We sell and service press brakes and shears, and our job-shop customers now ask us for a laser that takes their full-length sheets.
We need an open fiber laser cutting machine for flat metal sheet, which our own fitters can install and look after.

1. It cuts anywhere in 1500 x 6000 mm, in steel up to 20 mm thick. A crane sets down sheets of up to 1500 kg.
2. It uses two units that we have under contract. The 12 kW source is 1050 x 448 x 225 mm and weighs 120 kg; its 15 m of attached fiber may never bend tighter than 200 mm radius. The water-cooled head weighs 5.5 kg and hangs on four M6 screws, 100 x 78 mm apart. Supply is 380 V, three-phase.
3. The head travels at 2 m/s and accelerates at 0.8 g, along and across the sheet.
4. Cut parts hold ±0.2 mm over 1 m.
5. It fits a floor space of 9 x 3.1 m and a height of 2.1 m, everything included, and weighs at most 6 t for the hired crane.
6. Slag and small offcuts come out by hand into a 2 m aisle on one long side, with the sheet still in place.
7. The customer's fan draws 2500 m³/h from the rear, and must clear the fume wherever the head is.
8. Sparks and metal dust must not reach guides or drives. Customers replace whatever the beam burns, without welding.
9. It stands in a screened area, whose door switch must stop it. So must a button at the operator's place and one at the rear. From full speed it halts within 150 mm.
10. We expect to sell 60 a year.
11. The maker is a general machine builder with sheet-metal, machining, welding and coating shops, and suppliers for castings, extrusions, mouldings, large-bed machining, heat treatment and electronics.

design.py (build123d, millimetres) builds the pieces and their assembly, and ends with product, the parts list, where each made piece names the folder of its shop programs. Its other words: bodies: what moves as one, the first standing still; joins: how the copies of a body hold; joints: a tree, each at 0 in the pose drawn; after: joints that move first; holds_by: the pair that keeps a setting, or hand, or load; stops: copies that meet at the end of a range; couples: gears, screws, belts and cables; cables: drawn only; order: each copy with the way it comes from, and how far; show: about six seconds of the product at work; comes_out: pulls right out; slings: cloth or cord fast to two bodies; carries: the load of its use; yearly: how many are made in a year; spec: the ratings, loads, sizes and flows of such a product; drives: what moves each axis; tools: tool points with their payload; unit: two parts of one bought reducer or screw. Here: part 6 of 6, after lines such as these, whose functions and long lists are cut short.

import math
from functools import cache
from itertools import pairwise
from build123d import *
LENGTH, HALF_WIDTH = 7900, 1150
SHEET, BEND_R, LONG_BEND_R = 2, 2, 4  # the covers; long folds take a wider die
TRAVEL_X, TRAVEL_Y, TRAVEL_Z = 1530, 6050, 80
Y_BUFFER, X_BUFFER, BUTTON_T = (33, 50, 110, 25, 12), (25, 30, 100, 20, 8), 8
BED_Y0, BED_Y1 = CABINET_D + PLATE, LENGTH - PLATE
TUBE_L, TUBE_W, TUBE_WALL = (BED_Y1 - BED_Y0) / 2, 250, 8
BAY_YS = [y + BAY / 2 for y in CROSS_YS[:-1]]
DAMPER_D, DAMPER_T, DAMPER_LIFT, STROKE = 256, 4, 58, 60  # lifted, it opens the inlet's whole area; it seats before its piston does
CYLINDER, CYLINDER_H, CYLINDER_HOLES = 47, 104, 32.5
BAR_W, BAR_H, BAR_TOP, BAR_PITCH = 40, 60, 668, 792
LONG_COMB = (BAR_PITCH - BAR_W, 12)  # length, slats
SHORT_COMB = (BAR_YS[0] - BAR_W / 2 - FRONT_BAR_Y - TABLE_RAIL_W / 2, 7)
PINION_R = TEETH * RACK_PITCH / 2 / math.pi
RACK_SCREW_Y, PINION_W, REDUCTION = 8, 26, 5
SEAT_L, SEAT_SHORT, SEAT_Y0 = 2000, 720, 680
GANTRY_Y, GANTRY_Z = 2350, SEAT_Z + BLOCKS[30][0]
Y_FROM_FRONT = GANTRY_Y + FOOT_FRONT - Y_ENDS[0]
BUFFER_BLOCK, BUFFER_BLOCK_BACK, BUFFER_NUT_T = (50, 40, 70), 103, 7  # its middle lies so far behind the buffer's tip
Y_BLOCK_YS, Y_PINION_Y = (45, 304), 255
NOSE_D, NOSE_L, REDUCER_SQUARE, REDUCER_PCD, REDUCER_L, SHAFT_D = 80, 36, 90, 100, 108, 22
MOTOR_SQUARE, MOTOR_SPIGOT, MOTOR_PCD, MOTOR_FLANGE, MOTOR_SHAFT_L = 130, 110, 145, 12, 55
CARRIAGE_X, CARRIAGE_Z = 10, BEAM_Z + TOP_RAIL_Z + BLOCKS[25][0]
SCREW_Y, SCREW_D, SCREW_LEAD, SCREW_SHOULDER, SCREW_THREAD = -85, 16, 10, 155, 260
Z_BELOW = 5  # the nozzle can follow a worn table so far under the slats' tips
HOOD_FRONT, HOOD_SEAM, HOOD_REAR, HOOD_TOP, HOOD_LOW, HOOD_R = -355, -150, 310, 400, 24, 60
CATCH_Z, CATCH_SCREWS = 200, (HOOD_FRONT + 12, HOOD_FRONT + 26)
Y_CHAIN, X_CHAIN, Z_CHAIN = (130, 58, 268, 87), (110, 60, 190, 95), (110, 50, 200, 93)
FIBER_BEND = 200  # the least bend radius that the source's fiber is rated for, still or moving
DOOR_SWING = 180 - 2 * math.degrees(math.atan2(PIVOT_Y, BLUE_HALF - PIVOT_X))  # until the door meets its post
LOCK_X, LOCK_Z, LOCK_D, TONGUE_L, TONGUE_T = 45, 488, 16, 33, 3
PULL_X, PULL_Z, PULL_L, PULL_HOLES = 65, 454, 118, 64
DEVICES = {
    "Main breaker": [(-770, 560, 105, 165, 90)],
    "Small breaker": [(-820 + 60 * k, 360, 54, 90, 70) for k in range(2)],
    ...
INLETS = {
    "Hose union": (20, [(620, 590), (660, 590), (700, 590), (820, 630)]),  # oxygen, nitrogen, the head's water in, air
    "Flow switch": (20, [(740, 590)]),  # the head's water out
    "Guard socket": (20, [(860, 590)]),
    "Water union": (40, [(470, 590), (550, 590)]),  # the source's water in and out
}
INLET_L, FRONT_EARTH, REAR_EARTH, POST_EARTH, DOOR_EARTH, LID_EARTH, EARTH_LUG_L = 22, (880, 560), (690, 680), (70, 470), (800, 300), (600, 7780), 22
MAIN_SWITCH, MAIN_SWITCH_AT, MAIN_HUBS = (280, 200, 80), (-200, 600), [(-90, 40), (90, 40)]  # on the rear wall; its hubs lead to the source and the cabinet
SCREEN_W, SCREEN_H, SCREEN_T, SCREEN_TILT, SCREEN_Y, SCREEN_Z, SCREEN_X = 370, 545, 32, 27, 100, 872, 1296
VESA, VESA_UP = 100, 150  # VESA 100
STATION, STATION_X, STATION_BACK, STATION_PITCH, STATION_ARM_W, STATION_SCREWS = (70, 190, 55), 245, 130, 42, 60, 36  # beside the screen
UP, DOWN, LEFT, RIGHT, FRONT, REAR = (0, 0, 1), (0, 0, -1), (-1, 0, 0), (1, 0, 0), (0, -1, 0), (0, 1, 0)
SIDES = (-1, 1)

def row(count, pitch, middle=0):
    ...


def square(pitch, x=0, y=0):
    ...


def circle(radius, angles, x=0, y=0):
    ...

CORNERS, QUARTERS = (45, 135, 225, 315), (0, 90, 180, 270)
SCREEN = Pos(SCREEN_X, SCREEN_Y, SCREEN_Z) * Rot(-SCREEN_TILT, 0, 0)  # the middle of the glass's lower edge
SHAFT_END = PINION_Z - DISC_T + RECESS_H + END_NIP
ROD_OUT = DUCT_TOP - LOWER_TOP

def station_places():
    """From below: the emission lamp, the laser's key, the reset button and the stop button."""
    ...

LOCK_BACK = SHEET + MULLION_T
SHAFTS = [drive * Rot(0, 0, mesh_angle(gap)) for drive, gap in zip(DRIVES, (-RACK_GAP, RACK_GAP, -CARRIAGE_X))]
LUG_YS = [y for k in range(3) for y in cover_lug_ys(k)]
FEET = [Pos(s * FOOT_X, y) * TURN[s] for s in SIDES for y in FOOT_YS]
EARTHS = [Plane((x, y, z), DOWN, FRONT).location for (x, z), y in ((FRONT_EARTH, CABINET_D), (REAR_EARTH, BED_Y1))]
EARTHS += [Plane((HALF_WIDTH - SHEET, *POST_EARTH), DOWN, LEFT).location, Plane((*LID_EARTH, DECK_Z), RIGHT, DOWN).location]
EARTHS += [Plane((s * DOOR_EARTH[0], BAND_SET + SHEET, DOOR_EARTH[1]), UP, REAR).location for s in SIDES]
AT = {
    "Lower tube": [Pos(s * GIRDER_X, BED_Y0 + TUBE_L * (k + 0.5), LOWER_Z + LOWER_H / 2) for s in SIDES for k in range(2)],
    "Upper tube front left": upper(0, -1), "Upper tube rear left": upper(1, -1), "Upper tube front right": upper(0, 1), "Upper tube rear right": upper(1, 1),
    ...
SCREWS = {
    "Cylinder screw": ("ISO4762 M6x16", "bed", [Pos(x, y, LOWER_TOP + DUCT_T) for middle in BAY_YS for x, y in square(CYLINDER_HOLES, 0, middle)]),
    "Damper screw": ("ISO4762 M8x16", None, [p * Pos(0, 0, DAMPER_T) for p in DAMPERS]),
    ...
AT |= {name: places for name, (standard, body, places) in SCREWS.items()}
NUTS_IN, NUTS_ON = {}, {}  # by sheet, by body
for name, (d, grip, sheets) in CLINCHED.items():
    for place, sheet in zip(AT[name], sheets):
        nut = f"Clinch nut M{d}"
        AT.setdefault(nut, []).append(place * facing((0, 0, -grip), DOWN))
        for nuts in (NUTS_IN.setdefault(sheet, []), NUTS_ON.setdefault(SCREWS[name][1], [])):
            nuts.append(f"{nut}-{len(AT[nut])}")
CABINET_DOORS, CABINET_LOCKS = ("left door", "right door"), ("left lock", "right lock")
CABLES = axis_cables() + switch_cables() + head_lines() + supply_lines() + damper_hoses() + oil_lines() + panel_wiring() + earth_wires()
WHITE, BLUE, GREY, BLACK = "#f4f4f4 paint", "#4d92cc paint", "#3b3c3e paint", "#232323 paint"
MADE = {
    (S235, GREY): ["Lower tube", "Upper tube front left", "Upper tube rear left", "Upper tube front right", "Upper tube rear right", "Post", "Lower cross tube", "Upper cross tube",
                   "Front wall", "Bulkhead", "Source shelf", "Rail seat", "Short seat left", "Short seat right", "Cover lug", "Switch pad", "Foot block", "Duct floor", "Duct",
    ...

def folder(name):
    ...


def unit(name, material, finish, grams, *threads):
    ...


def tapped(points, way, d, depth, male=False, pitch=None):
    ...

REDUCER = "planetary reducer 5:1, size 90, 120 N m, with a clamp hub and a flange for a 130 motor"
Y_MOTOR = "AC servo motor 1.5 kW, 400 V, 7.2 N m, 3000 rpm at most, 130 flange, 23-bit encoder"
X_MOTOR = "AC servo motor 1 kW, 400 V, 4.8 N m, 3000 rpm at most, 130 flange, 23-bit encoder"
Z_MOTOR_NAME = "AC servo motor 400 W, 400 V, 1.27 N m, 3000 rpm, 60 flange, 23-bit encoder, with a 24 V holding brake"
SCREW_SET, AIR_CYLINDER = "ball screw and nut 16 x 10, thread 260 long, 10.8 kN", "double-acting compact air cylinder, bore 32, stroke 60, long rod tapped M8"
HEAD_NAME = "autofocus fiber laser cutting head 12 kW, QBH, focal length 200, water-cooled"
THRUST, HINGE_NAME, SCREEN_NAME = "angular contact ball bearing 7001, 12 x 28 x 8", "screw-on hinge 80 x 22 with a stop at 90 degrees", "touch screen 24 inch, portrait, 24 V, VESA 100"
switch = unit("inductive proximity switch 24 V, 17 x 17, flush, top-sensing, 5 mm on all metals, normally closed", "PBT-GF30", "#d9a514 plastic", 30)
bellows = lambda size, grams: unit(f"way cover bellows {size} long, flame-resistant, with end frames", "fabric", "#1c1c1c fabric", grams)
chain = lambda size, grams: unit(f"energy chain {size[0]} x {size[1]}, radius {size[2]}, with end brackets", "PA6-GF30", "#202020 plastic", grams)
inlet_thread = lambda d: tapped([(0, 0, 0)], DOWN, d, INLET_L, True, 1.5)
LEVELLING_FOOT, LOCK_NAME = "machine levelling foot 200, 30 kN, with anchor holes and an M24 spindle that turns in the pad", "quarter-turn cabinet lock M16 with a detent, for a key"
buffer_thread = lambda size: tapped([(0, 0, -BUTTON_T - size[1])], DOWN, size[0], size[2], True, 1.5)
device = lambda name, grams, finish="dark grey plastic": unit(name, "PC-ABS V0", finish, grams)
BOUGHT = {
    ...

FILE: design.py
    "Reducer": unit(REDUCER, "aluminium", "aluminium", 2600, tapped([(x, y, 0) for x, y in circle(REDUCER_PCD / 2, CORNERS)], UP, 6, 16),
                    tapped([(x, y, REDUCER_L) for x, y in circle(MOTOR_PCD / 2, CORNERS)], DOWN, 8, 18)),
    "Reducer output": unit(REDUCER, "steel", "bright steel", 1400, tapped([(0, 0, SHAFT_END)], UP, 8, 22)), "Reducer input": unit(REDUCER, "steel", "bright steel", 400),
    "Y motor": unit(Y_MOTOR, "aluminium", "black paint", 5050), "Y motor rotor": unit(Y_MOTOR, "steel", "bright steel", 2300), "Y encoder": unit(Y_MOTOR, "aluminium", "black paint", 350),
    "X motor": unit(X_MOTOR, "aluminium", "black paint", 4150), "X motor rotor": unit(X_MOTOR, "steel", "bright steel", 1800), "X encoder": unit(X_MOTOR, "aluminium", "black paint", 350),
    "Z motor": unit(Z_MOTOR_NAME, "aluminium", "black paint", 900), "Z motor rotor": unit(Z_MOTOR_NAME, "steel", "bright steel", 450),
    "Z brake": unit(Z_MOTOR_NAME, "steel", "black paint", 430), "Z encoder": unit(Z_MOTOR_NAME, "aluminium", "black paint", 70),
    "Ball screw": unit(SCREW_SET, "bearing steel", "bright steel", 440, tapped([(0, 0, 36)], DOWN, 12, 16, True, 1)), "Ball nut": unit(SCREW_SET, "bearing steel", "grey steel", 240),
    "Coupling": unit("disc coupling 30 x 33 with clamp hubs, bores 10 and 14", "aluminium", "aluminium", 55),
    "Y switch": switch, "X switch": switch, "Z switch": switch,
    "Y buffer": unit("hydraulic shock absorber M33 x 1.5, stroke 50, 330 J", "steel", "blackened steel", 630, buffer_thread(Y_BUFFER)),
    "Buffer nut": unit("round lock nut M33 x 1.5, 40 x 7", "steel", "blackened steel", 22, tapped([(0, 0, 0)], UP, Y_BUFFER[0], BUFFER_NUT_T, False, 1.5)),
    "X buffer": unit("hydraulic shock absorber M25 x 1.5, stroke 30, 160 J", "steel", "blackened steel", 310, buffer_thread(X_BUFFER)),
    "Damper cylinder": unit(AIR_CYLINDER, "aluminium", "aluminium", 370, tapped([(x, y, 0) for x, y in square(CYLINDER_HOLES)], UP, 6, 16)),
    "Damper rod": unit(AIR_CYLINDER, "steel", "bright steel", 210, tapped([(0, 0, -ROD_OUT)], UP, 8, 14)),
    "Castor": unit("weld-on fixed castor, steel wheel 50 x 18, 69 high, 80 kg", "steel", "grey steel", 330),
    "Cutting head": unit(HEAD_NAME, "aluminium", "#cfd0d2 paint", 5100), "Sensing cone": unit(HEAD_NAME, "steel", "blackened steel", 380), "Nozzle": unit(HEAD_NAME, "copper", "copper", 40),
    "Laser source": unit(f"fiber laser source 12 kW, 380 V, water-cooled, sealed, with 15 m of armoured fiber for a bend radius of {FIBER_BEND} or more, still or moving", "steel", "dark grey paint", 120000),
    "Gas valves": unit("cutting gas manifold: two 24 V solenoid valves, check valves and a 0 to 1 MPa proportional valve", "aluminium", "aluminium", 3200),
    "Oil pump": unit("automatic lubrication pump 24 V, 0.5 litre", "PC", "#c9c3ae plastic", 1300),
    "Rack oiler": unit("metering drip nozzle M6 for a 4 mm oil line", "brass", "brass", 10, tapped([(0, 0, 0)], DOWN, 6, 10, True)),
    "Oil manifold": unit("metering oil manifold, six outlets for 4 mm lines", "aluminium", "aluminium", 70),
    "Main breaker": device("circuit breaker, three poles, 400 V 20 A", 1300, "light grey plastic"), "Contactor": device("contactor 400 V 25 A, 24 V coil", 600),
    "Small breaker": device("circuit breaker, three poles, 400 V 4 A", 350, "light grey plastic"), "Drive breaker": device("circuit breaker, three poles, 400 V 10 A", 350, "light grey plastic"),
    "Safety relay": device("two-channel safety relay 24 V with monitored reset, instant contacts and contacts delayed 0.3 s", 300, "#d9a514 plastic"), "Power supply": device("power supply 400 V to 24 V 20 A", 1500, "light grey plastic"),
    "Fuse block": device("electronic fuse block 24 V, twelve channels, 1 to 10 A", 200), "Earth terminals": device("earth terminal block, twelve ways, 10 mm2", 150, "#9ab52c plastic"),
    "Computer": device("industrial computer 24 V with a four-axis motion card", 3500), "Height controller": device("capacitive height controller 24 V", 800),
    "Z drive": device("servo drive 400 V 400 W with safe torque off", 1200), "X drive": device("servo drive 400 V 1 kW with safe torque off", 2000),
    "Valve terminal": device("valve terminal with eight 5/2 solenoid valves, 24 V, on the field bus", 1100, "light grey plastic"),
    "Y drive": device("servo drive 400 V 1.5 kW with safe torque off", 2200),
    "Stop button": unit("emergency stop button 22 mm, two channels", "PA6", "#c0281e plastic", 70, tapped([(0, 0, 0)], DOWN, 22, 14, True, 1)),
    "Control station": unit("control station 24 V with a reset button, a key switch, an emission lamp and a place for a 22 mm stop button", "PC", "light grey plastic", 420,
                            tapped([(0, station_places()[3], STATION[2])], DOWN, 22, 14, False, 1), tapped([(0, y, 0) for y in row(2, STATION_SCREWS)], UP, 4, 10)),
    "Main switch": unit("enclosed main switch IP54, three poles, 400 V 125 A, for a padlock, with breakers of 80 A and 25 A", "PC", "light grey plastic", 3800,
                        tapped([(-x, z, 0) for x, z in MAIN_HUBS], DOWN, 40, INLET_L, True, 1.5)),
    "Filter fan": unit("filter fan 24 V 26 W, 130 m3/h through its G3 mat", "PC-ABS V0", "light grey plastic", 750), "Outlet filter": unit("outlet filter with a G3 mat", "PC-ABS V0", "light grey plastic", 180),
    "Pivot pin": unit("self-clinching pin 6 x 16", "steel", "zinc steel", 4), "Pivot bush": unit("flanged bush 6 x 8 x 10", "acetal (POM)", "black plastic", 1),
    "Lock barrel": unit(LOCK_NAME, "zinc", WHITE, 14, tapped([(0, 0, 0)], DOWN, LOCK_D, LOCK_BACK - 0.2, True, 1)),
    "Lock spindle": unit(LOCK_NAME, "zinc", WHITE, 7, tapped([(0, 0, -LOCK_BACK - TONGUE_T)], UP, 4, 9)), "Lock tongue": unit("tongue 33 for a quarter-turn lock", "steel", "zinc steel", 15),
    "Barrel nut": unit("panel nut M16 x 1", "steel", "zinc steel", 3, tapped([(0, 0, 0)], UP, LOCK_D, 3, False, 1)),
    "Lid grip": unit("weld-in recessed handle 130 x 44", "steel", WHITE, 170),
    "Flow switch": unit("bulkhead flow switch 24 V, M20 x 1.5, bore 8, opens under 2 litres a minute", "brass", "nickel", 210, inlet_thread(20)),
    "Switch nut": unit("panel nut M22 x 1", "PA6", "black plastic", 3, tapped([(0, 0, 0)], UP, 22, 6, False, 1)),
    "Hose union": unit("bulkhead compression union M20 x 1.5, bore 8, 40 bar, oil-free", "brass", "nickel", 60, inlet_thread(20)),
    "Guard socket": unit("panel socket M20 x 1.5, four poles, 24 V", "brass", "nickel", 45, inlet_thread(20)),
    "Water union": unit("bulkhead union M40 x 1.5 for water hose of 25 mm bore", "brass", "nickel", 260, inlet_thread(40)),
    "Small inlet nut": unit("hex lock nut M20x1.5, 24 across flats, 3 high", "brass", "nickel", 5, tapped([(0, 0, 0)], UP, 20, 3, False, 1.5)),
    "Large inlet nut": unit("hex lock nut M40x1.5, 46 across flats, 5 high", "brass", "nickel", 24, tapped([(0, 0, 0)], UP, 40, 5, False, 1.5)),
    "Earth lug": unit("ring terminal M6 for a 6 mm2 earth wire", "copper", "tin", 3), "Earth washer": unit("toothed lock washer DIN 6797 A 6.4", "spring steel", "zinc steel", 0.4),
    "Wall grommet": unit("rubber grommet 16 x 12 for a 6 mm wall", "rubber", "black rubber", 2), "Shelf grommet": unit("rubber grommet 22 x 18 for a 6 mm wall", "rubber", "black rubber", 3),
    "Arm grommet": unit("rubber grommet 25 x 21 for a 3 mm wall", "rubber", "black rubber", 2),
    "Exit grommet": unit("oblong rubber grommet 340 x 58 for a 2 mm wall", "rubber", "black rubber", 20),
    "Pull": unit("ledge handle 118, holes 64", "PA6", "black plastic", 30, tapped([(x, 0, 0) for x in row(2, PULL_HOLES)], FRONT, 4, 9)),
    "Hinge leaf": unit(HINGE_NAME, "zinc", BLACK, 32), "Door leaf": unit(HINGE_NAME, "zinc", BLACK, 24),
    "Door catch": unit("magnetic catch 40 N", "PA6", "black plastic", 35, tapped([(0, y - HOOD_FRONT - SHEET, 0) for y in CATCH_SCREWS], LEFT, 4, 10)),
    "Screen": unit(SCREEN_NAME, "aluminium", "#55575a paint", 4200, tapped([(x, SCREEN_T, z) for x, z in square(VESA, 0, VESA_UP)], FRONT, 4, 10)),
    "Screen glass": unit(SCREEN_NAME, "glass", "#2f6fd0 plastic", 900),
    "Keyboard": unit("wireless keyboard", "ABS", "black plastic", 400), "Mouse": unit("wireless mouse", "ABS", "black plastic", 80),
    "Pleated bellows Y front": bellows("242 x 69, 550 to 6750", 3600), "Pleated bellows Y rear": bellows("242 x 69, 550 to 6750", 3600),
    "Pleated bellows X left": bellows("198 x 233, left hand, 230 to 1860", 1300), "Pleated bellows X right": bellows("198 x 233, right hand, 230 to 1860", 1300),
    "Rolling cable chain Y": chain(Y_CHAIN, 11700), "Rolling cable chain X": chain(X_CHAIN, 3900), "Rolling cable chain Z": chain(Z_CHAIN, 1800),
}


def every(*names):
    return [f"{name}-{k + 1}" for name in names for k in range(len(AT[name]))]


def of_drive(k, *names):
    """The copies that belong to drive k: left Y, right Y or X."""
    return [copy for name in names for copy in every(name)[k * len(AT[name]) // 3:(k + 1) * len(AT[name]) // 3]]


def place_of(copy):
    name, number = copy.rsplit("-", 1)
    return AT[name][int(number) - 1]


def point(copy):
    return list(place_of(copy).position)


def nearest(copy, *names, count=1):
    return sorted(every(*names), key=lambda other: (place_of(other).position - place_of(copy).position).length)[:count]


def joined(name, others, how="weld", count=1):
    return [[copy, other, how] for copy in every(name) for other in nearest(copy, *others, count=count)]


def in_a_row(names, how="weld"):
    return [[a, b, how] for a, b in pairwise(names)]


DRIVE_NAMES = ("left Y", "right Y", "X")
MOTOR_COPIES = [("Y motor-1", "Y motor rotor-1"), ("Y motor-2", "Y motor rotor-2"), ("X motor-1", "X motor rotor-1")]
DRIVE_CASE = ("Eccentric disc", "Reducer", "Reducer screw", "Disc washer", "Disc bolt", "Motor screw", "Rack oiler")
screws_on = lambda link: every(*[name for name, (standard, body, places) in SCREWS.items() if body == link]) + NUTS_ON[link]
ZONES = range(1, len(BAY_YS) + 1)
of_side = lambda k, *names: [copy for name in names for copy in every(name)[k * len(AT[name]) // 2:(k + 1) * len(AT[name]) // 2]]
earth_set = lambda k: [f"Earth stud-{k - 1}", f"Earth washer-{k + 1}", f"Earth lug-{k + 1}", f"Earth nut-{k - 1}"]  # of the k-th earth point, on a sheet
DOOR_BACKS = ("Door back left-1", "Door back right-1")
BODIES = {
    "bed": ["Lower tube-1"],
    "gantry": every("Y block", "Foot plate left", "Foot plate right", "Foot guard", "Riser", "Dowel", "Beam", "End plate left", "End plate right", "Striker", "X rail", "X rack", "X stop", "X buffer", "X switch",
                    "Oil pump", "Chain trough", "Chain bracket", "Chain hood", "Chain hood lid", "Y motor", "Y encoder",
                    "Pleated bellows X left", "Pleated bellows X right", "Rolling cable chain X")
    + of_drive(0, *DRIVE_CASE) + of_drive(1, *DRIVE_CASE) + screws_on("gantry"),
    "carriage": every("X block", "Carriage body", "Drive plate", "Plate dowel", "Oil manifold", "Hood brace", "Dog", "Z rail", "Z switch", "Z stop", "Upper support", "Lower support", "Thrust bearing outer ring", "Tail bearing outer ring",
                      "Bearing cap", "Z motor plate", "Z motor", "Z brake", "Z encoder", "X motor", "X encoder",
                      "Hood side left", "Hood side right", "Hood spine", "Hood lug", "Door catch", "Vent panel", "Hinge leaf", "Rolling cable chain Z")
    + of_drive(2, *DRIVE_CASE) + screws_on("carriage"),
    "slide": every("Z block", "Ball nut", "Nut housing", "Head plate", "Chain holder", "Cutting head", "Sensing cone", "Nozzle") + screws_on("slide"),
    "Z screw": every("Ball screw", "Thrust bearing inner ring", "Tail bearing inner ring", "Spacer", "Lock nut", "Coupling", "Z motor rotor"),
    "door": every("Hood door", "Door leaf") + screws_on("door"),
    **{door: [DOOR_BACKS[k], *of_side(k, "Upper panel", "Lower panel", "Pivot bush", "Lock barrel", "Barrel nut"), *earth_set(4 + k), *every("Pull", "Pull screw") * k] for k, door in enumerate(CABINET_DOORS)},
    **{lock: of_side(k, "Lock spindle", "Lock tongue", "Tongue screw") for k, lock in enumerate(CABINET_LOCKS)},
    **{f"{name} pinion": of_drive(k, "Pinion", "Key", "End washer", "End screw", "Reducer output") for k, name in enumerate(DRIVE_NAMES)},
    **{f"{name} rotor": of_drive(k, "Reducer input") + [MOTOR_COPIES[k][1]] for k, name in enumerate(DRIVE_NAMES)},
    **{f"damper {k}": [f"Damper rod-{k}", f"Damper-{k}", f"Damper screw-{k}"] for k in ZONES},
    **{f"drawer {k}": [f"Slag drawer-{k}", *every("Castor")[4 * k - 4:4 * k]] for k in ZONES},
}

UPPER = ("Upper tube front left", "Upper tube rear left", "Upper tube front right", "Upper tube rear right")
COVERS = [f"Side cover {where} {side}" for side in ("left", "right") for where in ("front", "middle", "rear")]
comb_under = lambda slat: [c for c in every("Short comb", "Comb") if abs(point(c)[1] - point(slat)[1]) < (SHORT_COMB if "Short" in c else LONG_COMB)[0] / 2]
combs_at = lambda cap: [c for c in every("Short comb", "Comb") if abs(point(c)[1] - point(cap)[1]) < BAR_PITCH / 2 + 1]
POST_SIDES = ["Post side left", "Post side right"]
JOINS = [  # the steel welds are MAG fillets, those of the covers TIG seams, ground flush
    *in_a_row(every("Lower tube")[:2]), *in_a_row(every("Lower tube")[2:]), *in_a_row(every(*UPPER[:2])), *in_a_row(every(*UPPER[2:])),
    *joined("Post", ["Lower tube"]), *joined("Post", UPPER), *joined("Lower cross tube", ["Lower tube"], count=2), *joined("Upper cross tube", UPPER, count=2),
    *joined("Front wall", ["Lower tube", *UPPER], count=4), *joined("Rear wall", ["Lower tube", *UPPER], count=4), *joined("Bulkhead", UPPER, count=2), *joined("Source shelf", UPPER, count=2),
    *joined("Rail seat", UPPER), *joined("Short seat left", UPPER), *joined("Short seat right", UPPER), *joined("Cover lug", ["Lower tube", *UPPER]), *joined("Switch pad", UPPER), *joined("Buffer block", UPPER),
    *joined("Foot block", ["Lower tube"]), *[[arm, f"Lower tube-{3 + (point(arm)[1] > BED_Y0 + TUBE_L)}", "weld"] for arm in every("Tray arm")], *joined("Arm pad", ["Lower tube"]), *joined("Outrigger", ["Arm pad"]),
    *joined("Duct floor", ["Lower cross tube"], count=2), *joined("Duct", ["Duct floor"]), *joined("Tail floor", ["Lower cross tube"]), *joined("Duct tail", ["Tail floor"]), *in_a_row(every("Duct end", "Duct", "Duct tail")),
    *joined("Plenum tray", ["Duct"]), *joined("Castor", ["Slag drawer"]),
    *joined("Hopper", ["Upper cross tube"], count=2), *joined("Drawer runner", ["Lower cross tube"]), *joined("Drawer stop", ["Drawer runner"]), *joined("Duct roof", ["Hopper"], "rests", 2),
    *joined("Tube shield", ["Upper cross tube"], "rests"), *[[cap, c, "rests"] for cap in every("Bar cap") for c in combs_at(cap)],
    *in_a_row(every("Table rail")[:2]), *in_a_row(every("Table rail")[2:]), *joined("Table front bar", ["Table rail"], count=2), *joined("Table bar", ["Table rail"], count=2),
    *joined("Table lug", ["Table rail"]), *joined("Comb", ["Table bar"], count=2), *joined("Short comb", ["Table bar", "Table front bar"], count=2),
    *[[slat, c, "rests"] for slat in every("Slat") for c in comb_under(slat)],
    *[[stud, strip, "press"] for k, stud in enumerate(every("Strip stud"))
      for strip in [["Long side strip-1", "Side strip-1", "Side strip-3", "Long side strip-2", "Side strip-2", "Side strip-4"][k // 4]]],
    *[join for name in ("Post top", "Post base", "Band") for join in joined(name, POST_SIDES) + joined(name, ["Post cheek"])], *joined("Sill", ["Post cheek"], count=2),
    *[[panel, DOOR_BACKS[k], "weld"] for k in range(2) for panel in of_side(k, "Upper panel", "Lower panel")], *joined("Lid grip", ["Rear lid"]),
    *[[pin, sheet, "press"] for pin, sheet in zip(every("Pivot pin"), ["Sill-1", "Top strip-1"] * 2)],
    *[[bush, sheet, "press"] for bush, sheet in zip(every("Pivot bush"), ["Lower panel-1", "Upper panel-1", "Lower panel-2", "Upper panel-2"])],
    *joined("Window stud", ["Post side left"], "press"), *joined("Filter stud", POST_SIDES, "press"), *joined("Glide stud", ["Glide shelf"], "press"),
    *[[stud, sheet, "press"] for stud, sheet in zip(every("Earth stud"), ["Post side right-1", "Rear lid-1", *DOOR_BACKS])],
    *joined("Stop pad", ["Stop plate", "Stop plate mirrored"]), *joined("Standoff", ["Mounting panel"], "press"),
    *in_a_row(every("Arm link", "Column", "Keyboard shelf", "Screen bracket", "Station arm")), *joined("Keyboard", ["Keyboard shelf"], "rests"), *joined("Mouse", ["Keyboard shelf"], "rests"),
    *[[nut, sheet, "press"] for sheet, nuts in NUTS_IN.items() for nut in nuts],
    *joined("Dowel", ["Riser"], "press"), *joined("Plate dowel", ["Drive plate"], "press"), *joined("Pinion", ["Reducer output"], "press"), *in_a_row(every("Chain bracket", "Chain hood", "Chain hood lid")),
    *joined("Hood side left", ["Hood spine"]), *joined("Hood lug", ["Hood spine"]),
    *[[f"Reducer input-{k + 1}", rotor, "clamp"] for k, (case, rotor) in enumerate(MOTOR_COPIES)],
    ["Coupling-1", "Ball screw-1", "clamp"], ["Coupling-1", "Z motor rotor-1", "clamp"], ["Tail bearing inner ring-1", "Ball screw-1", "press"],
    ["Tail bearing outer ring-1", "Lower support-1", "press"],
]


def step_for(names, **how):
    """Copies that don't touch each other go in together; a sheet first gets its clinch nuts on the bench."""
    names = names if isinstance(names, list) else every(names)
    bench = [{"group": f"{copy} with nuts", "steps": first(copy)} for copy in names if copy in NUTS_IN]
    return [*bench, {"put": [f"@{copy} with nuts" if copy in NUTS_IN else copy for copy in names], **how}]


def put(names, way, travel=300, **more):
    return step_for(names, **{"from": list(way)}, travel=travel, **more)


def along(names, *moves):
    """In by several straight moves, which are given from the place outward."""
    return step_for(names, path=[list(move) for move in moves])


def singly(names, way, travel=300):
    return [step for copy in every(*names) for step in put([copy], way, travel)]


def driven_in(*names, travel=40):
    """Screws and nuts, in one step for each way that they go in."""
    ways = {}
    for copy in every(*names) if isinstance(names[0], str) else names[0]:
        ways.setdefault(tuple(round(v, 4) + 0 for v in Plane(place_of(copy)).z_dir), []).append(copy)
    return [step for way, group in ways.items() for step in put(group, way, travel)]


def outward(names, travel=200):
    """From the left and from the right."""
    return [step for s in SIDES for step in put([c for c in every(*names) if s * point(c)[0] > 0], (s, 0, 0), travel)]


def group(name, steps, way, travel=300):
    return [{"group": name, "steps": steps}, *put([f"@{name}"], way, travel)]


def first(copy):
    return [{"put": [copy]}] + (driven_in(NUTS_IN[copy], travel=10) if copy in NUTS_IN else [])


def drive_steps(k):
    """On the bench, into the drive's plate, where a straight driver reaches every screw."""
    one = lambda *names: of_drive(k, *names)
    return (put(one("Eccentric disc"), UP, 40) + driven_in(one("Disc washer")) + driven_in(one("Disc bolt"))
            + put(one("Reducer", "Reducer output", "Reducer input"), UP, 120) + driven_in(one("Reducer screw")) + put(one("Key"), Plane(SHAFTS[k]).y_dir, 10)
            + put(one("Pinion"), DOWN, 60) + driven_in(one("End washer")) + driven_in(one("End screw", "Rack oiler")))


def into_mesh(name, steps, away):
    """A plate with its drive is lowered beside the rack, and moved into mesh."""
    return [{"group": name, "steps": steps}, *along([f"@{name}"], away, (0, 0, 120))]


def gantry_foot_steps(k):
    one, side = lambda *names: of_side(k, *names), ("left", "right")[k]
    riser = first(one("Riser")[0]) + put(one("Dowel")[:1], DOWN, 30) + put(one("Dowel")[1:], UP, 30)
    steps = (first(f"Foot plate {side}-1") + group(f"{side} riser", riser, UP, 50) + driven_in(one("Riser screw")) + drive_steps(k)
             + put(one("Striker", "Foot guard"), DOWN, 30) + driven_in(one("Striker screw", "Guard screw"), travel=50))
    return into_mesh(f"{side} foot", steps, (-SIDES[k] * 6, 0, 6.3))


def earth_steps(k):
    stud, *rest = earth_set(k)
    way = Plane(EARTHS[k]).z_dir
    return put([stud], -way, 20) + [step for copy in rest for step in put([copy], way, 15)]


def door_steps(k):
    one = lambda *names: of_side(k, *names)
    steps = (first(DOOR_BACKS[k]) + earth_steps(4 + k)[:1] + put(one("Upper panel", "Lower panel"), FRONT, 30) + earth_steps(4 + k)[1:] + driven_in(one("Pivot bush"), travel=12)
             + put(one("Lock barrel", "Lock spindle"), FRONT, 40) + driven_in(one("Barrel nut")) + put(one("Lock tongue"), REAR, 15) + driven_in(one("Tongue screw")))
    if k:
        steps += put("Pull", FRONT, 30) + driven_in("Pull screw")
    return group(f"{CABINET_DOORS[k]} leaf", steps, UP, 520)


def cover_steps(k, s, name):
    studs = slice(4 * (k + 3 * (s > 0)), 4 * (k + 3 * (s > 0)) + 4)
    blue = [f"Long side strip-{1 + (s > 0)}", f"Side strip-{1 + (s > 0)}", f"Side strip-{3 + (s > 0)}"][k]
    steps = first(blue) + put(every("Strip stud")[studs], (s, 0, 0), 20) + put(name, (-s, 0, 0), 30) + driven_in(every("Strip nut")[studs], travel=15)
    return group(name, steps, (s, 0, 0), 40)


def foot_steps(k):
    return group(f"foot {k}", [{"put": [f"Foot-{k}", f"Foot stud-{k}"]}] + put([f"Foot nut-{k}"], UP, 70), DOWN, 60)


def stop_steps(k, plate):
    return group(f"stop {k}", first(plate) + put([f"Stop pad-{k}"], UP, 60), (math.copysign(1, point(plate)[0]), 0, 0), 80)


ORDER = [
    *first("Lower tube-1"), *singly(["Lower tube"], UP)[1:], *put("Lower cross tube", UP), *put("Post", UP),
    *singly(["Duct floor", "Tail floor", "Duct", "Duct tail", "Duct end"], UP), *put("Plenum tray", UP), *singly(UPPER, UP), *put("Upper cross tube", UP), *put("Hopper", UP, 400),
    *put("Bulkhead", UP, 450), *put("Source shelf", UP), *put("Front wall", FRONT), *put("Rear wall", REAR), *put("Drawer runner", DOWN, 80), *put("Drawer stop", DOWN, 110),
    *put(every("Cover lug")[:2 * len(LUG_YS)], UP, 50), *put(every("Cover lug")[2 * len(LUG_YS):], DOWN, 50), *put("Switch pad", UP), *put("Buffer block", UP),
    *singly(["Short seat left", "Short seat right", "Rail seat"], UP), *put("Foot block", DOWN, 60), *put("Tray arm", DOWN, 60), *put("Arm pad", DOWN, 60), *put("Outrigger", DOWN, 60),
    *[step for k in range(1, len(FEET) + 1) for step in foot_steps(k)],
    *put(every("Damper cylinder", "Damper rod"), DOWN, 150), *driven_in("Cylinder screw"), *put("Damper", UP), *driven_in("Damper screw"), *put("Duct roof", UP), *put("Tube shield", UP),
    *[step for k in ZONES for step in group(f"cart {k}", first(f"Slag drawer-{k}") + put(BODIES[f"drawer {k}"][1:], DOWN, 30), LEFT, 2000)],
    *group("table", first("Table rail-1") + singly(["Table rail"], UP)[1:] + put("Table front bar", UP) + put("Table bar", UP) + put("Table lug", DOWN, 30)
           + put("Short comb", UP) + put("Comb", UP), UP),
    *driven_in("Table washer"), *driven_in("Table screw"), *put("Slat", UP, 80), *put("Bar cap", UP, 80),
    *singly(["Y rail"], UP, 50), *driven_in("Y rail screw"), *singly(["Y rack", "Short rack"], UP, 50), *driven_in("Y rack screw"),
    *[step for k in (2, 1) for step in along([f"Y block-{k}", f"Y block-{k + 2}"], (0, SEAT_Y0 - 55 - GANTRY_Y - Y_BLOCK_YS[k - 1], 0), (0, 0, 150))],
    *put("Y switch", UP, 40), *driven_in("Y switch screw"), *driven_in("Y buffer", travel=100), *driven_in("Buffer nut", travel=90),
    *gantry_foot_steps(0), *gantry_foot_steps(1),
    *driven_in("Y block screw"), *put("Beam", UP),
    *put(["X rail-1"], UP, 40), *put(["X rail-2"], FRONT, 40), *driven_in("X rail screw"), *singly(["X rack"], UP, 40), *driven_in("X rack screw"),
    *put(["X block-1", "X block-3"], LEFT, 1000), *put(["X block-2", "X block-4"], RIGHT, 1000), *driven_in("Beam screw"),
    *put("X stop", FRONT, 40), *driven_in("X stop screw"), *driven_in("X buffer", travel=90), *put("X switch", FRONT, 40), *driven_in("X switch screw"),
    *put("Oil pump", REAR, 50), *driven_in("Pump screw"),
    *into_mesh("X plate", first("Drive plate-1") + driven_in("Plate dowel") + drive_steps(2), (0, 6, 0)), *driven_in("Top block screw"),
    *put("Oil manifold", UP, 30), *driven_in("Manifold screw"),
    *group("Z stage", first("Carriage body-1") + put(every("Z switch", "Z stop"), FRONT, 80) + driven_in("Z switch screw", "Z stop screw")
           + group("Z screw", first("Nut housing-1") + put(["Ball screw-1", "Ball nut-1"], UP, 260) + driven_in("Ball nut screw", travel=25)
                   + put("Upper support", UP, 70)
                   + put(["Thrust bearing inner ring-1", "Thrust bearing outer ring-1"], UP, 60) + put(["Thrust bearing inner ring-2", "Thrust bearing outer ring-2"], UP, 60)
                   + put("Bearing cap", UP, 50) + driven_in("Cap screw") + put("Spacer", UP, 50) + put("Lock nut", UP, 40) + put("Coupling", UP, 30)
                   + put(["Tail bearing inner ring-1", "Tail bearing outer ring-1"], DOWN, 20) + put("Lower support", DOWN, 30), FRONT, 100)
           + driven_in("Support screw") + put("Dog", REAR, 30) + driven_in("Dog screw") + put("Z rail", FRONT, 30) + driven_in("Z rail screw")
           + put(["Z block-1", "Z block-3"], DOWN, 160) + put(["Z block-2", "Z block-4"], UP, 80), FRONT, 100),
    *driven_in("Front block screw", travel=22), *driven_in("Drive plate screw"),
    *put("Z motor plate", UP, 50), *driven_in("Motor plate screw"), *put(every("Z motor", "Z motor rotor", "Z brake", "Z encoder"), UP, 50), *driven_in("Z motor screw"),
    *put("Head plate", FRONT, 50), *driven_in("Z block screw", "Housing screw"), *put("Chain holder", FRONT, 50), *driven_in("Holder screw"),

    *put(every("Cutting head", "Sensing cone", "Nozzle"), FRONT, 150), *driven_in("Head screw"),
    *put(every("Y motor", "Y motor rotor", "Y encoder", "X motor", "X motor rotor", "X encoder"), UP, 80), *driven_in("Motor screw"),
    *along(every("Chain trough"), (0, 0, 18), (0, 220, 0)), *driven_in("Trough screw", travel=15), *put("Hood brace", REAR, 30), *driven_in("Brace screw"),
    *outward(["End plate left", "End plate right"], 50), *driven_in("End plate screw"),
    *group("chain tower", first("Chain bracket-1") + put("Chain hood", REAR, 50) + put("Chain hood lid", UP, 30), RIGHT, 50), *driven_in("Bracket screw", travel=15),
    *group("panel", first("Mounting panel-1") + put("Standoff", REAR, 20) + put("Relay board", FRONT, 30) + driven_in("Board screw")
           + put(every(*DEVICES), FRONT, 50) + put("Mullion", FRONT, 30) + driven_in("Device screw", "Mullion screw"), FRONT), *driven_in("Panel screw"),
    *driven_in(*INLETS, "Main switch"), *put(["Stop button-2"], REAR, 60), *put("Switch nut", FRONT, 45), *driven_in("Small inlet nut", "Large inlet nut", travel=20), *driven_in("Wall grommet"),
    *driven_in(every("Earth washer")[:2], travel=10), *driven_in(every("Earth lug")[:2], travel=10), *driven_in("Earth screw", travel=12),
    *put(every("Laser source", "Gas valves"), UP, 350), *driven_in("Source screw"), *put("Rear deck", UP, 60), *driven_in("Deck screw", travel=12),
    *group("lid", first("Rear lid-1") + put("Lid grip", UP, 30) + earth_steps(3), UP, 40), *driven_in("Lid screw"),
    *group("front", first("Sill-1") + put(every("Pivot pin")[::2], DOWN, 20) + outward(["Post cheek"], 30) + outward(["Post top", "Post base"], 260) + outward(["Band"], 260) + outward(POST_SIDES, 30)
           + outward(["Window stud", "Filter stud"], 20) + earth_steps(2) + put("Window plate", RIGHT, 20) + along("Filter fan", (20, 0, 0), (0, 0, 40), (0, 220, 0)) + along("Outlet filter", (-20, 0, 0), (0, 0, -40), (0, 220, 0))
           + driven_in("Window nut", "Filter nut", travel=15), FRONT),
    *door_steps(0), *door_steps(1), *group("crown", first("Top strip-1") + put(every("Pivot pin")[1::2], UP, 18), UP, 60), *driven_in("Cabinet screw", travel=12),
    *[step for n, name in enumerate(COVERS) for step in cover_steps(n % 3, SIDES[n // 3], name)], *driven_in("Cover screw", "Exit grommet", travel=14),
    *singly(["Chain tray", "Anchor tray"], UP, 60), *driven_in("Tray screw"),
    *put("Glide arm", RIGHT, 40), *driven_in("Glide screw"), *group("glide", first("Glide shelf-1") + put("Glide stud", UP, 20), UP, 60), *driven_in("Glide nut", travel=15),
    *along(every("Rolling cable chain Y"), (0, -5, 50), (220, 0, 0)), *driven_in("Y anchor screw", "Y chain screw", travel=12),
    *group("hood", first("Hood spine-1") + put("Hood lug", RIGHT, 30) + put("Hood side left", LEFT, 30) + put(["Vent panel-1"], LEFT, 30) + driven_in(every("Vent screw")[:4]), UP, 650),
    *group("hood's right side", first("Hood side right-1") + put(["Vent panel-2"], RIGHT, 30) + driven_in(every("Vent screw")[4:])
           + put("Door catch", LEFT, 30) + driven_in("Catch screw"), RIGHT, 60),
    *driven_in("Hood screw"), *put("Rolling cable chain Z", UP, 80), *driven_in("Z anchor screw", "Z chain screw", travel=10),
    *along(every("Rolling cable chain X"), (-140, 0, 0), (0, 0, 150)), *driven_in("X anchor screw", "X chain screw", travel=10),
    *put("Hood door", FRONT, 250), *put(["Hinge leaf-1", "Door leaf-1"], LEFT, 30), *put(["Hinge leaf-2", "Door leaf-2"], LEFT, 30), *driven_in("Hinge screw", "Door screw"),
    *put(every("Pleated bellows X left", "Pleated bellows X right"), FRONT, 250), *driven_in("End bellows screw", "Carriage bellows screw", travel=13),
    *put(every("Pleated bellows Y front", "Pleated bellows Y rear"), UP, 90), *driven_in("Bed bellows screw", "Foot bellows screw", travel=13),
    *[step for k, plate in enumerate(("Stop plate-1", "Stop plate mirrored-1", "Stop plate mirrored-2", "Stop plate-2")) for step in stop_steps(k + 1, plate)], *driven_in("Stop screw"),
    *group("console", first("Arm link-1") + singly(["Column", "Keyboard shelf", "Screen bracket"], UP, 50) + put("Station arm", Plane(SCREEN).y_dir, 30) + put("Shelf grommet", UP, 15)
           + along(every("Arm grommet"), (0, 0, -12), (0, -70, 0)) + put(["Arm sleeve-2"], REAR, 60)
           + put(every("Screen", "Screen glass"), -Plane(SCREEN).y_dir, 60) + driven_in("Screen screw")
           + driven_in("Control station") + driven_in("Station screw") + driven_in(["Stop button-1"], travel=50), UP, 60),
    *put(["Arm sleeve-1"], RIGHT, 60), *driven_in("Arm bolt", travel=130), *driven_in("Arm nut"), *put(every("Keyboard", "Mouse"), FRONT, 150),
]


def hinge(name, on, copy):
    return {"name": name, "type": "hinge", "on": on, "moves": name, "at": point(copy), "axis": list(UP)}


ROLL = math.degrees(1 / PINION_R)  # of a pinion, for each millimetre
RACK_FORCE = lambda torque: round(torque * REDUCTION * 0.95 / PINION_R * 1000)
SCREW_FORCE = round(1.27 * 2 * math.pi * 0.9 / SCREW_LEAD * 1000)
CARRIERS, AXES = ("gantry", "gantry", "carriage"), ("Y", "Y", "X")

product = {
    "name": "Fiber laser cutting machine 1500 x 6000",
    "yearly": 60,
    "pieces": {name: {"folder": folder(name), "material": material, "finish": finish} for (material, finish), names in MADE.items() for name in names} | BOUGHT,
    "bodies": BODIES,
    "joins": JOINS,
    "joints": [
        {"name": "Y", "type": "slide", "on": "bed", "moves": "gantry", "at": point("Y block-3"), "axis": list(REAR), "range": [-Y_FROM_FRONT, TRAVEL_Y - Y_FROM_FRONT]},
        {"name": "X", "type": "slide", "on": "gantry", "moves": "carriage", "at": point("X block-1"), "axis": list(RIGHT), "range": [s * TRAVEL_X / 2 - CARRIAGE_X for s in SIDES]},
        {"name": "Z", "type": "slide", "on": "carriage", "moves": "slide", "at": point("Z block-1"), "axis": list(UP), "range": [-TRAVEL_Z, 0]},
        hinge("Z screw", "carriage", "Ball screw-1"),
        *[hinge(f"{name} pinion", CARRIERS[k], f"Reducer output-{k + 1}") for k, name in enumerate(DRIVE_NAMES)],
        *[hinge(f"{name} rotor", CARRIERS[k], MOTOR_COPIES[k][1]) for k, name in enumerate(DRIVE_NAMES)],
        {**hinge("door", "carriage", "Hinge leaf-1"), "range": [-90, 0], "holds_by": "hand"},  # a hand opens it, and the magnetic catch keeps it shut
        *[{**hinge(door, "bed", f"Pivot pin-{2 * k + 1}"), "range": sorted((0, SIDES[k] * DOOR_SWING)), "after": {CABINET_LOCKS[k]: 90}, "holds_by": [f"Lock tongue-{k + 1}", "Mullion-1"]}
          for k, door in enumerate(CABINET_DOORS)],
        *[{**hinge(lock, CABINET_DOORS[k], f"Lock spindle-{k + 1}"), "axis": list(FRONT), "range": [0, 90], "holds_by": of_side(k, "Lock barrel", "Lock spindle")} for k, lock in enumerate(CABINET_LOCKS)],
        *[{"name": f"damper {k}", "type": "slide", "on": "bed", "moves": f"damper {k}", "at": point(f"Damper rod-{k}"), "axis": list(UP), "range": [0, DAMPER_LIFT]} for k in ZONES],
        *[{"name": f"drawer {k}", "type": "slide", "on": "bed", "moves": f"drawer {k}", "at": point(f"Slag drawer-{k}"), "axis": list(LEFT), "range": [0, 2000], "comes_out": True} for k in ZONES],
    ],
    "stops": [{"joint": f"drawer {k}", "at": 0, "between": [f"Slag drawer-{k}", f"Drawer stop-{k}"]} for k in ZONES],
    "couples": [
        *[{"follows": f"{name} pinion", "drive": AXES[k], "ratio": ROLL * (1, -1, -1)[k], "between": [f"Pinion-{k + 1}", ("Y rack-2", "Y rack-8", "X rack-2")[k]], "unit": True}
          for k, name in enumerate(DRIVE_NAMES)],
        *[{"follows": f"{name} rotor", "drive": f"{name} pinion", "ratio": REDUCTION, "between": of_drive(k, "Reducer input", "Reducer output"), "unit": True} for k, name in enumerate(DRIVE_NAMES)],
        {"follows": "Z screw", "drive": "Z", "ratio": -360 / SCREW_LEAD, "between": ["Ball screw-1", "Ball nut-1"], "unit": True},
    ],
    "drives": [
        *[{"joint": "Y", "by": list(motor), "rated": RACK_FORCE(7.2), "peak": RACK_FORCE(21.5), "speed": 2000} for motor in MOTOR_COPIES[:2]],  # one on each rack; their forces add up
        {"joint": "X", "by": list(MOTOR_COPIES[2]), "rated": RACK_FORCE(4.8), "peak": RACK_FORCE(14.3), "speed": 2000},
        {"joint": "Z", "by": ["Z motor-1", "Z motor rotor-1"], "rated": SCREW_FORCE, "peak": 3 * SCREW_FORCE, "speed": 500, "brake": True},
        *[{"joint": f"damper {k}", "by": [f"Damper cylinder-{k}", f"Damper rod-{k}"], "rated": 410, "peak": 410, "speed": 100} for k in ZONES],  # at 6 bar
    ],
    "tools": [{"on": "Nozzle-1", "at": point("Nozzle-1"), "payload_kg": 0}],  # the head is all that the slide carries
    "slings": [
        *[[copy, "bed", "gantry"] for copy in every("Pleated bellows Y front", "Pleated bellows Y rear", "Rolling cable chain Y")],
        *[[copy, "gantry", "carriage"] for copy in every("Pleated bellows X left", "Pleated bellows X right", "Rolling cable chain X")],
        ["Rolling cable chain Z-1", "carriage", "slide"],
    ],
    # Supply: 380 V, three phases, into the lockable main switch on the rear wall, which isolates everything. In its box, 80 A protect the source's feed (4 x 25 mm2) and 25 A the cabinet's (4 x 2.5).
    # In the cabinet: main breaker 20 A, two contactors in series, and a breaker for each drive (Y and X 10 A, Z 4 A); one of 4 A, ahead of the contactors, for the power supply.
    # Y motors 2 x 1.5 kW (16 A peak), X motor 1 kW (11 A), Z motor 400 W (8 A): each has a drive, a power cable and an encoder cable. The Z brake has a cable of its own.
    # The earth runs from the main switch to a screw on the bed, on to the rear lid, and in the mains cable to the earth terminals; from these to the power supply, each drive,
    # a second screw on the bed, and studs in the right post and both doors; and in each power cable on to its motor.
    # 24 V, 20 A from the power supply, through the fuse block: computer, screen, height controller, valve terminal, the four drives' logic, filter fan, and safety relay with relay board.
    # The fan's 130 m3/h take the cabinet's 400 W away at a rise of 10 K, and keep it above the shop's pressure, so that dust stays out.
    # The relay board switches the Z brake (0.3 A), the two gas valves (0.4 A each) and the oil pumps (0.8 A). The eight limit switches go to the motion card.
    # The head takes 24 V and RS485 from the computer, and its sensor lead goes to the height controller. Its water, 3 litres a minute in hoses of 7.5 bore, loses 0.8 bar on the way.
    # The stop buttons, beside the screen and at the rear, open both channels of the safety relay. At once it opens the source's interlock, cuts the relay board's 24 V (gas shuts, the brake closes),
    # tells the computer and has the drives brake, which takes 0.1 s and 95 mm; 0.3 s later it takes their torque off and drops the contactors. Only the reset button closes it again.
    # The laser's key and the flow switch lie in the source's interlock too.
    # The machine is an open Class 4 laser, and stands in a screened area; that area's door switch plugs into the guard socket, in series with the stop buttons.
    # The fiber bends to 255 in the Y chain, and to 200 in the X and Z chains and at every corner between the source and the head.
    "cables": CABLES,
    "order": ORDER,
    "show": [
        {"move": {"Y": -500, "X": -600, "damper 2": DAMPER_LIFT}, "seconds": 1.2},
        {"move": {"Z": Z_BELOW + 2 - TRAVEL_Z}, "seconds": 0.5},
        {"move": {"X": 600}, "seconds": 1},
        {"move": {"Y": 1400, "damper 2": 0, "damper 4": DAMPER_LIFT}, "seconds": 1.2},
        {"move": {"X": -600}, "seconds": 1},
        {"move": {"Y": -500, "damper 2": DAMPER_LIFT, "damper 4": 0}, "seconds": 1.2},
        {"move": {"Z": 0}, "seconds": 0.4},
        {"move": {"Y": 0, "X": 0, "damper 2": 0}, "seconds": 0.8},
    ],
    "carries": [{"on": every("Slat"), "newtons": 15000}],
    "spec": {"size": [LENGTH, None, None], "grams": 4500000, "volts": 380},
}
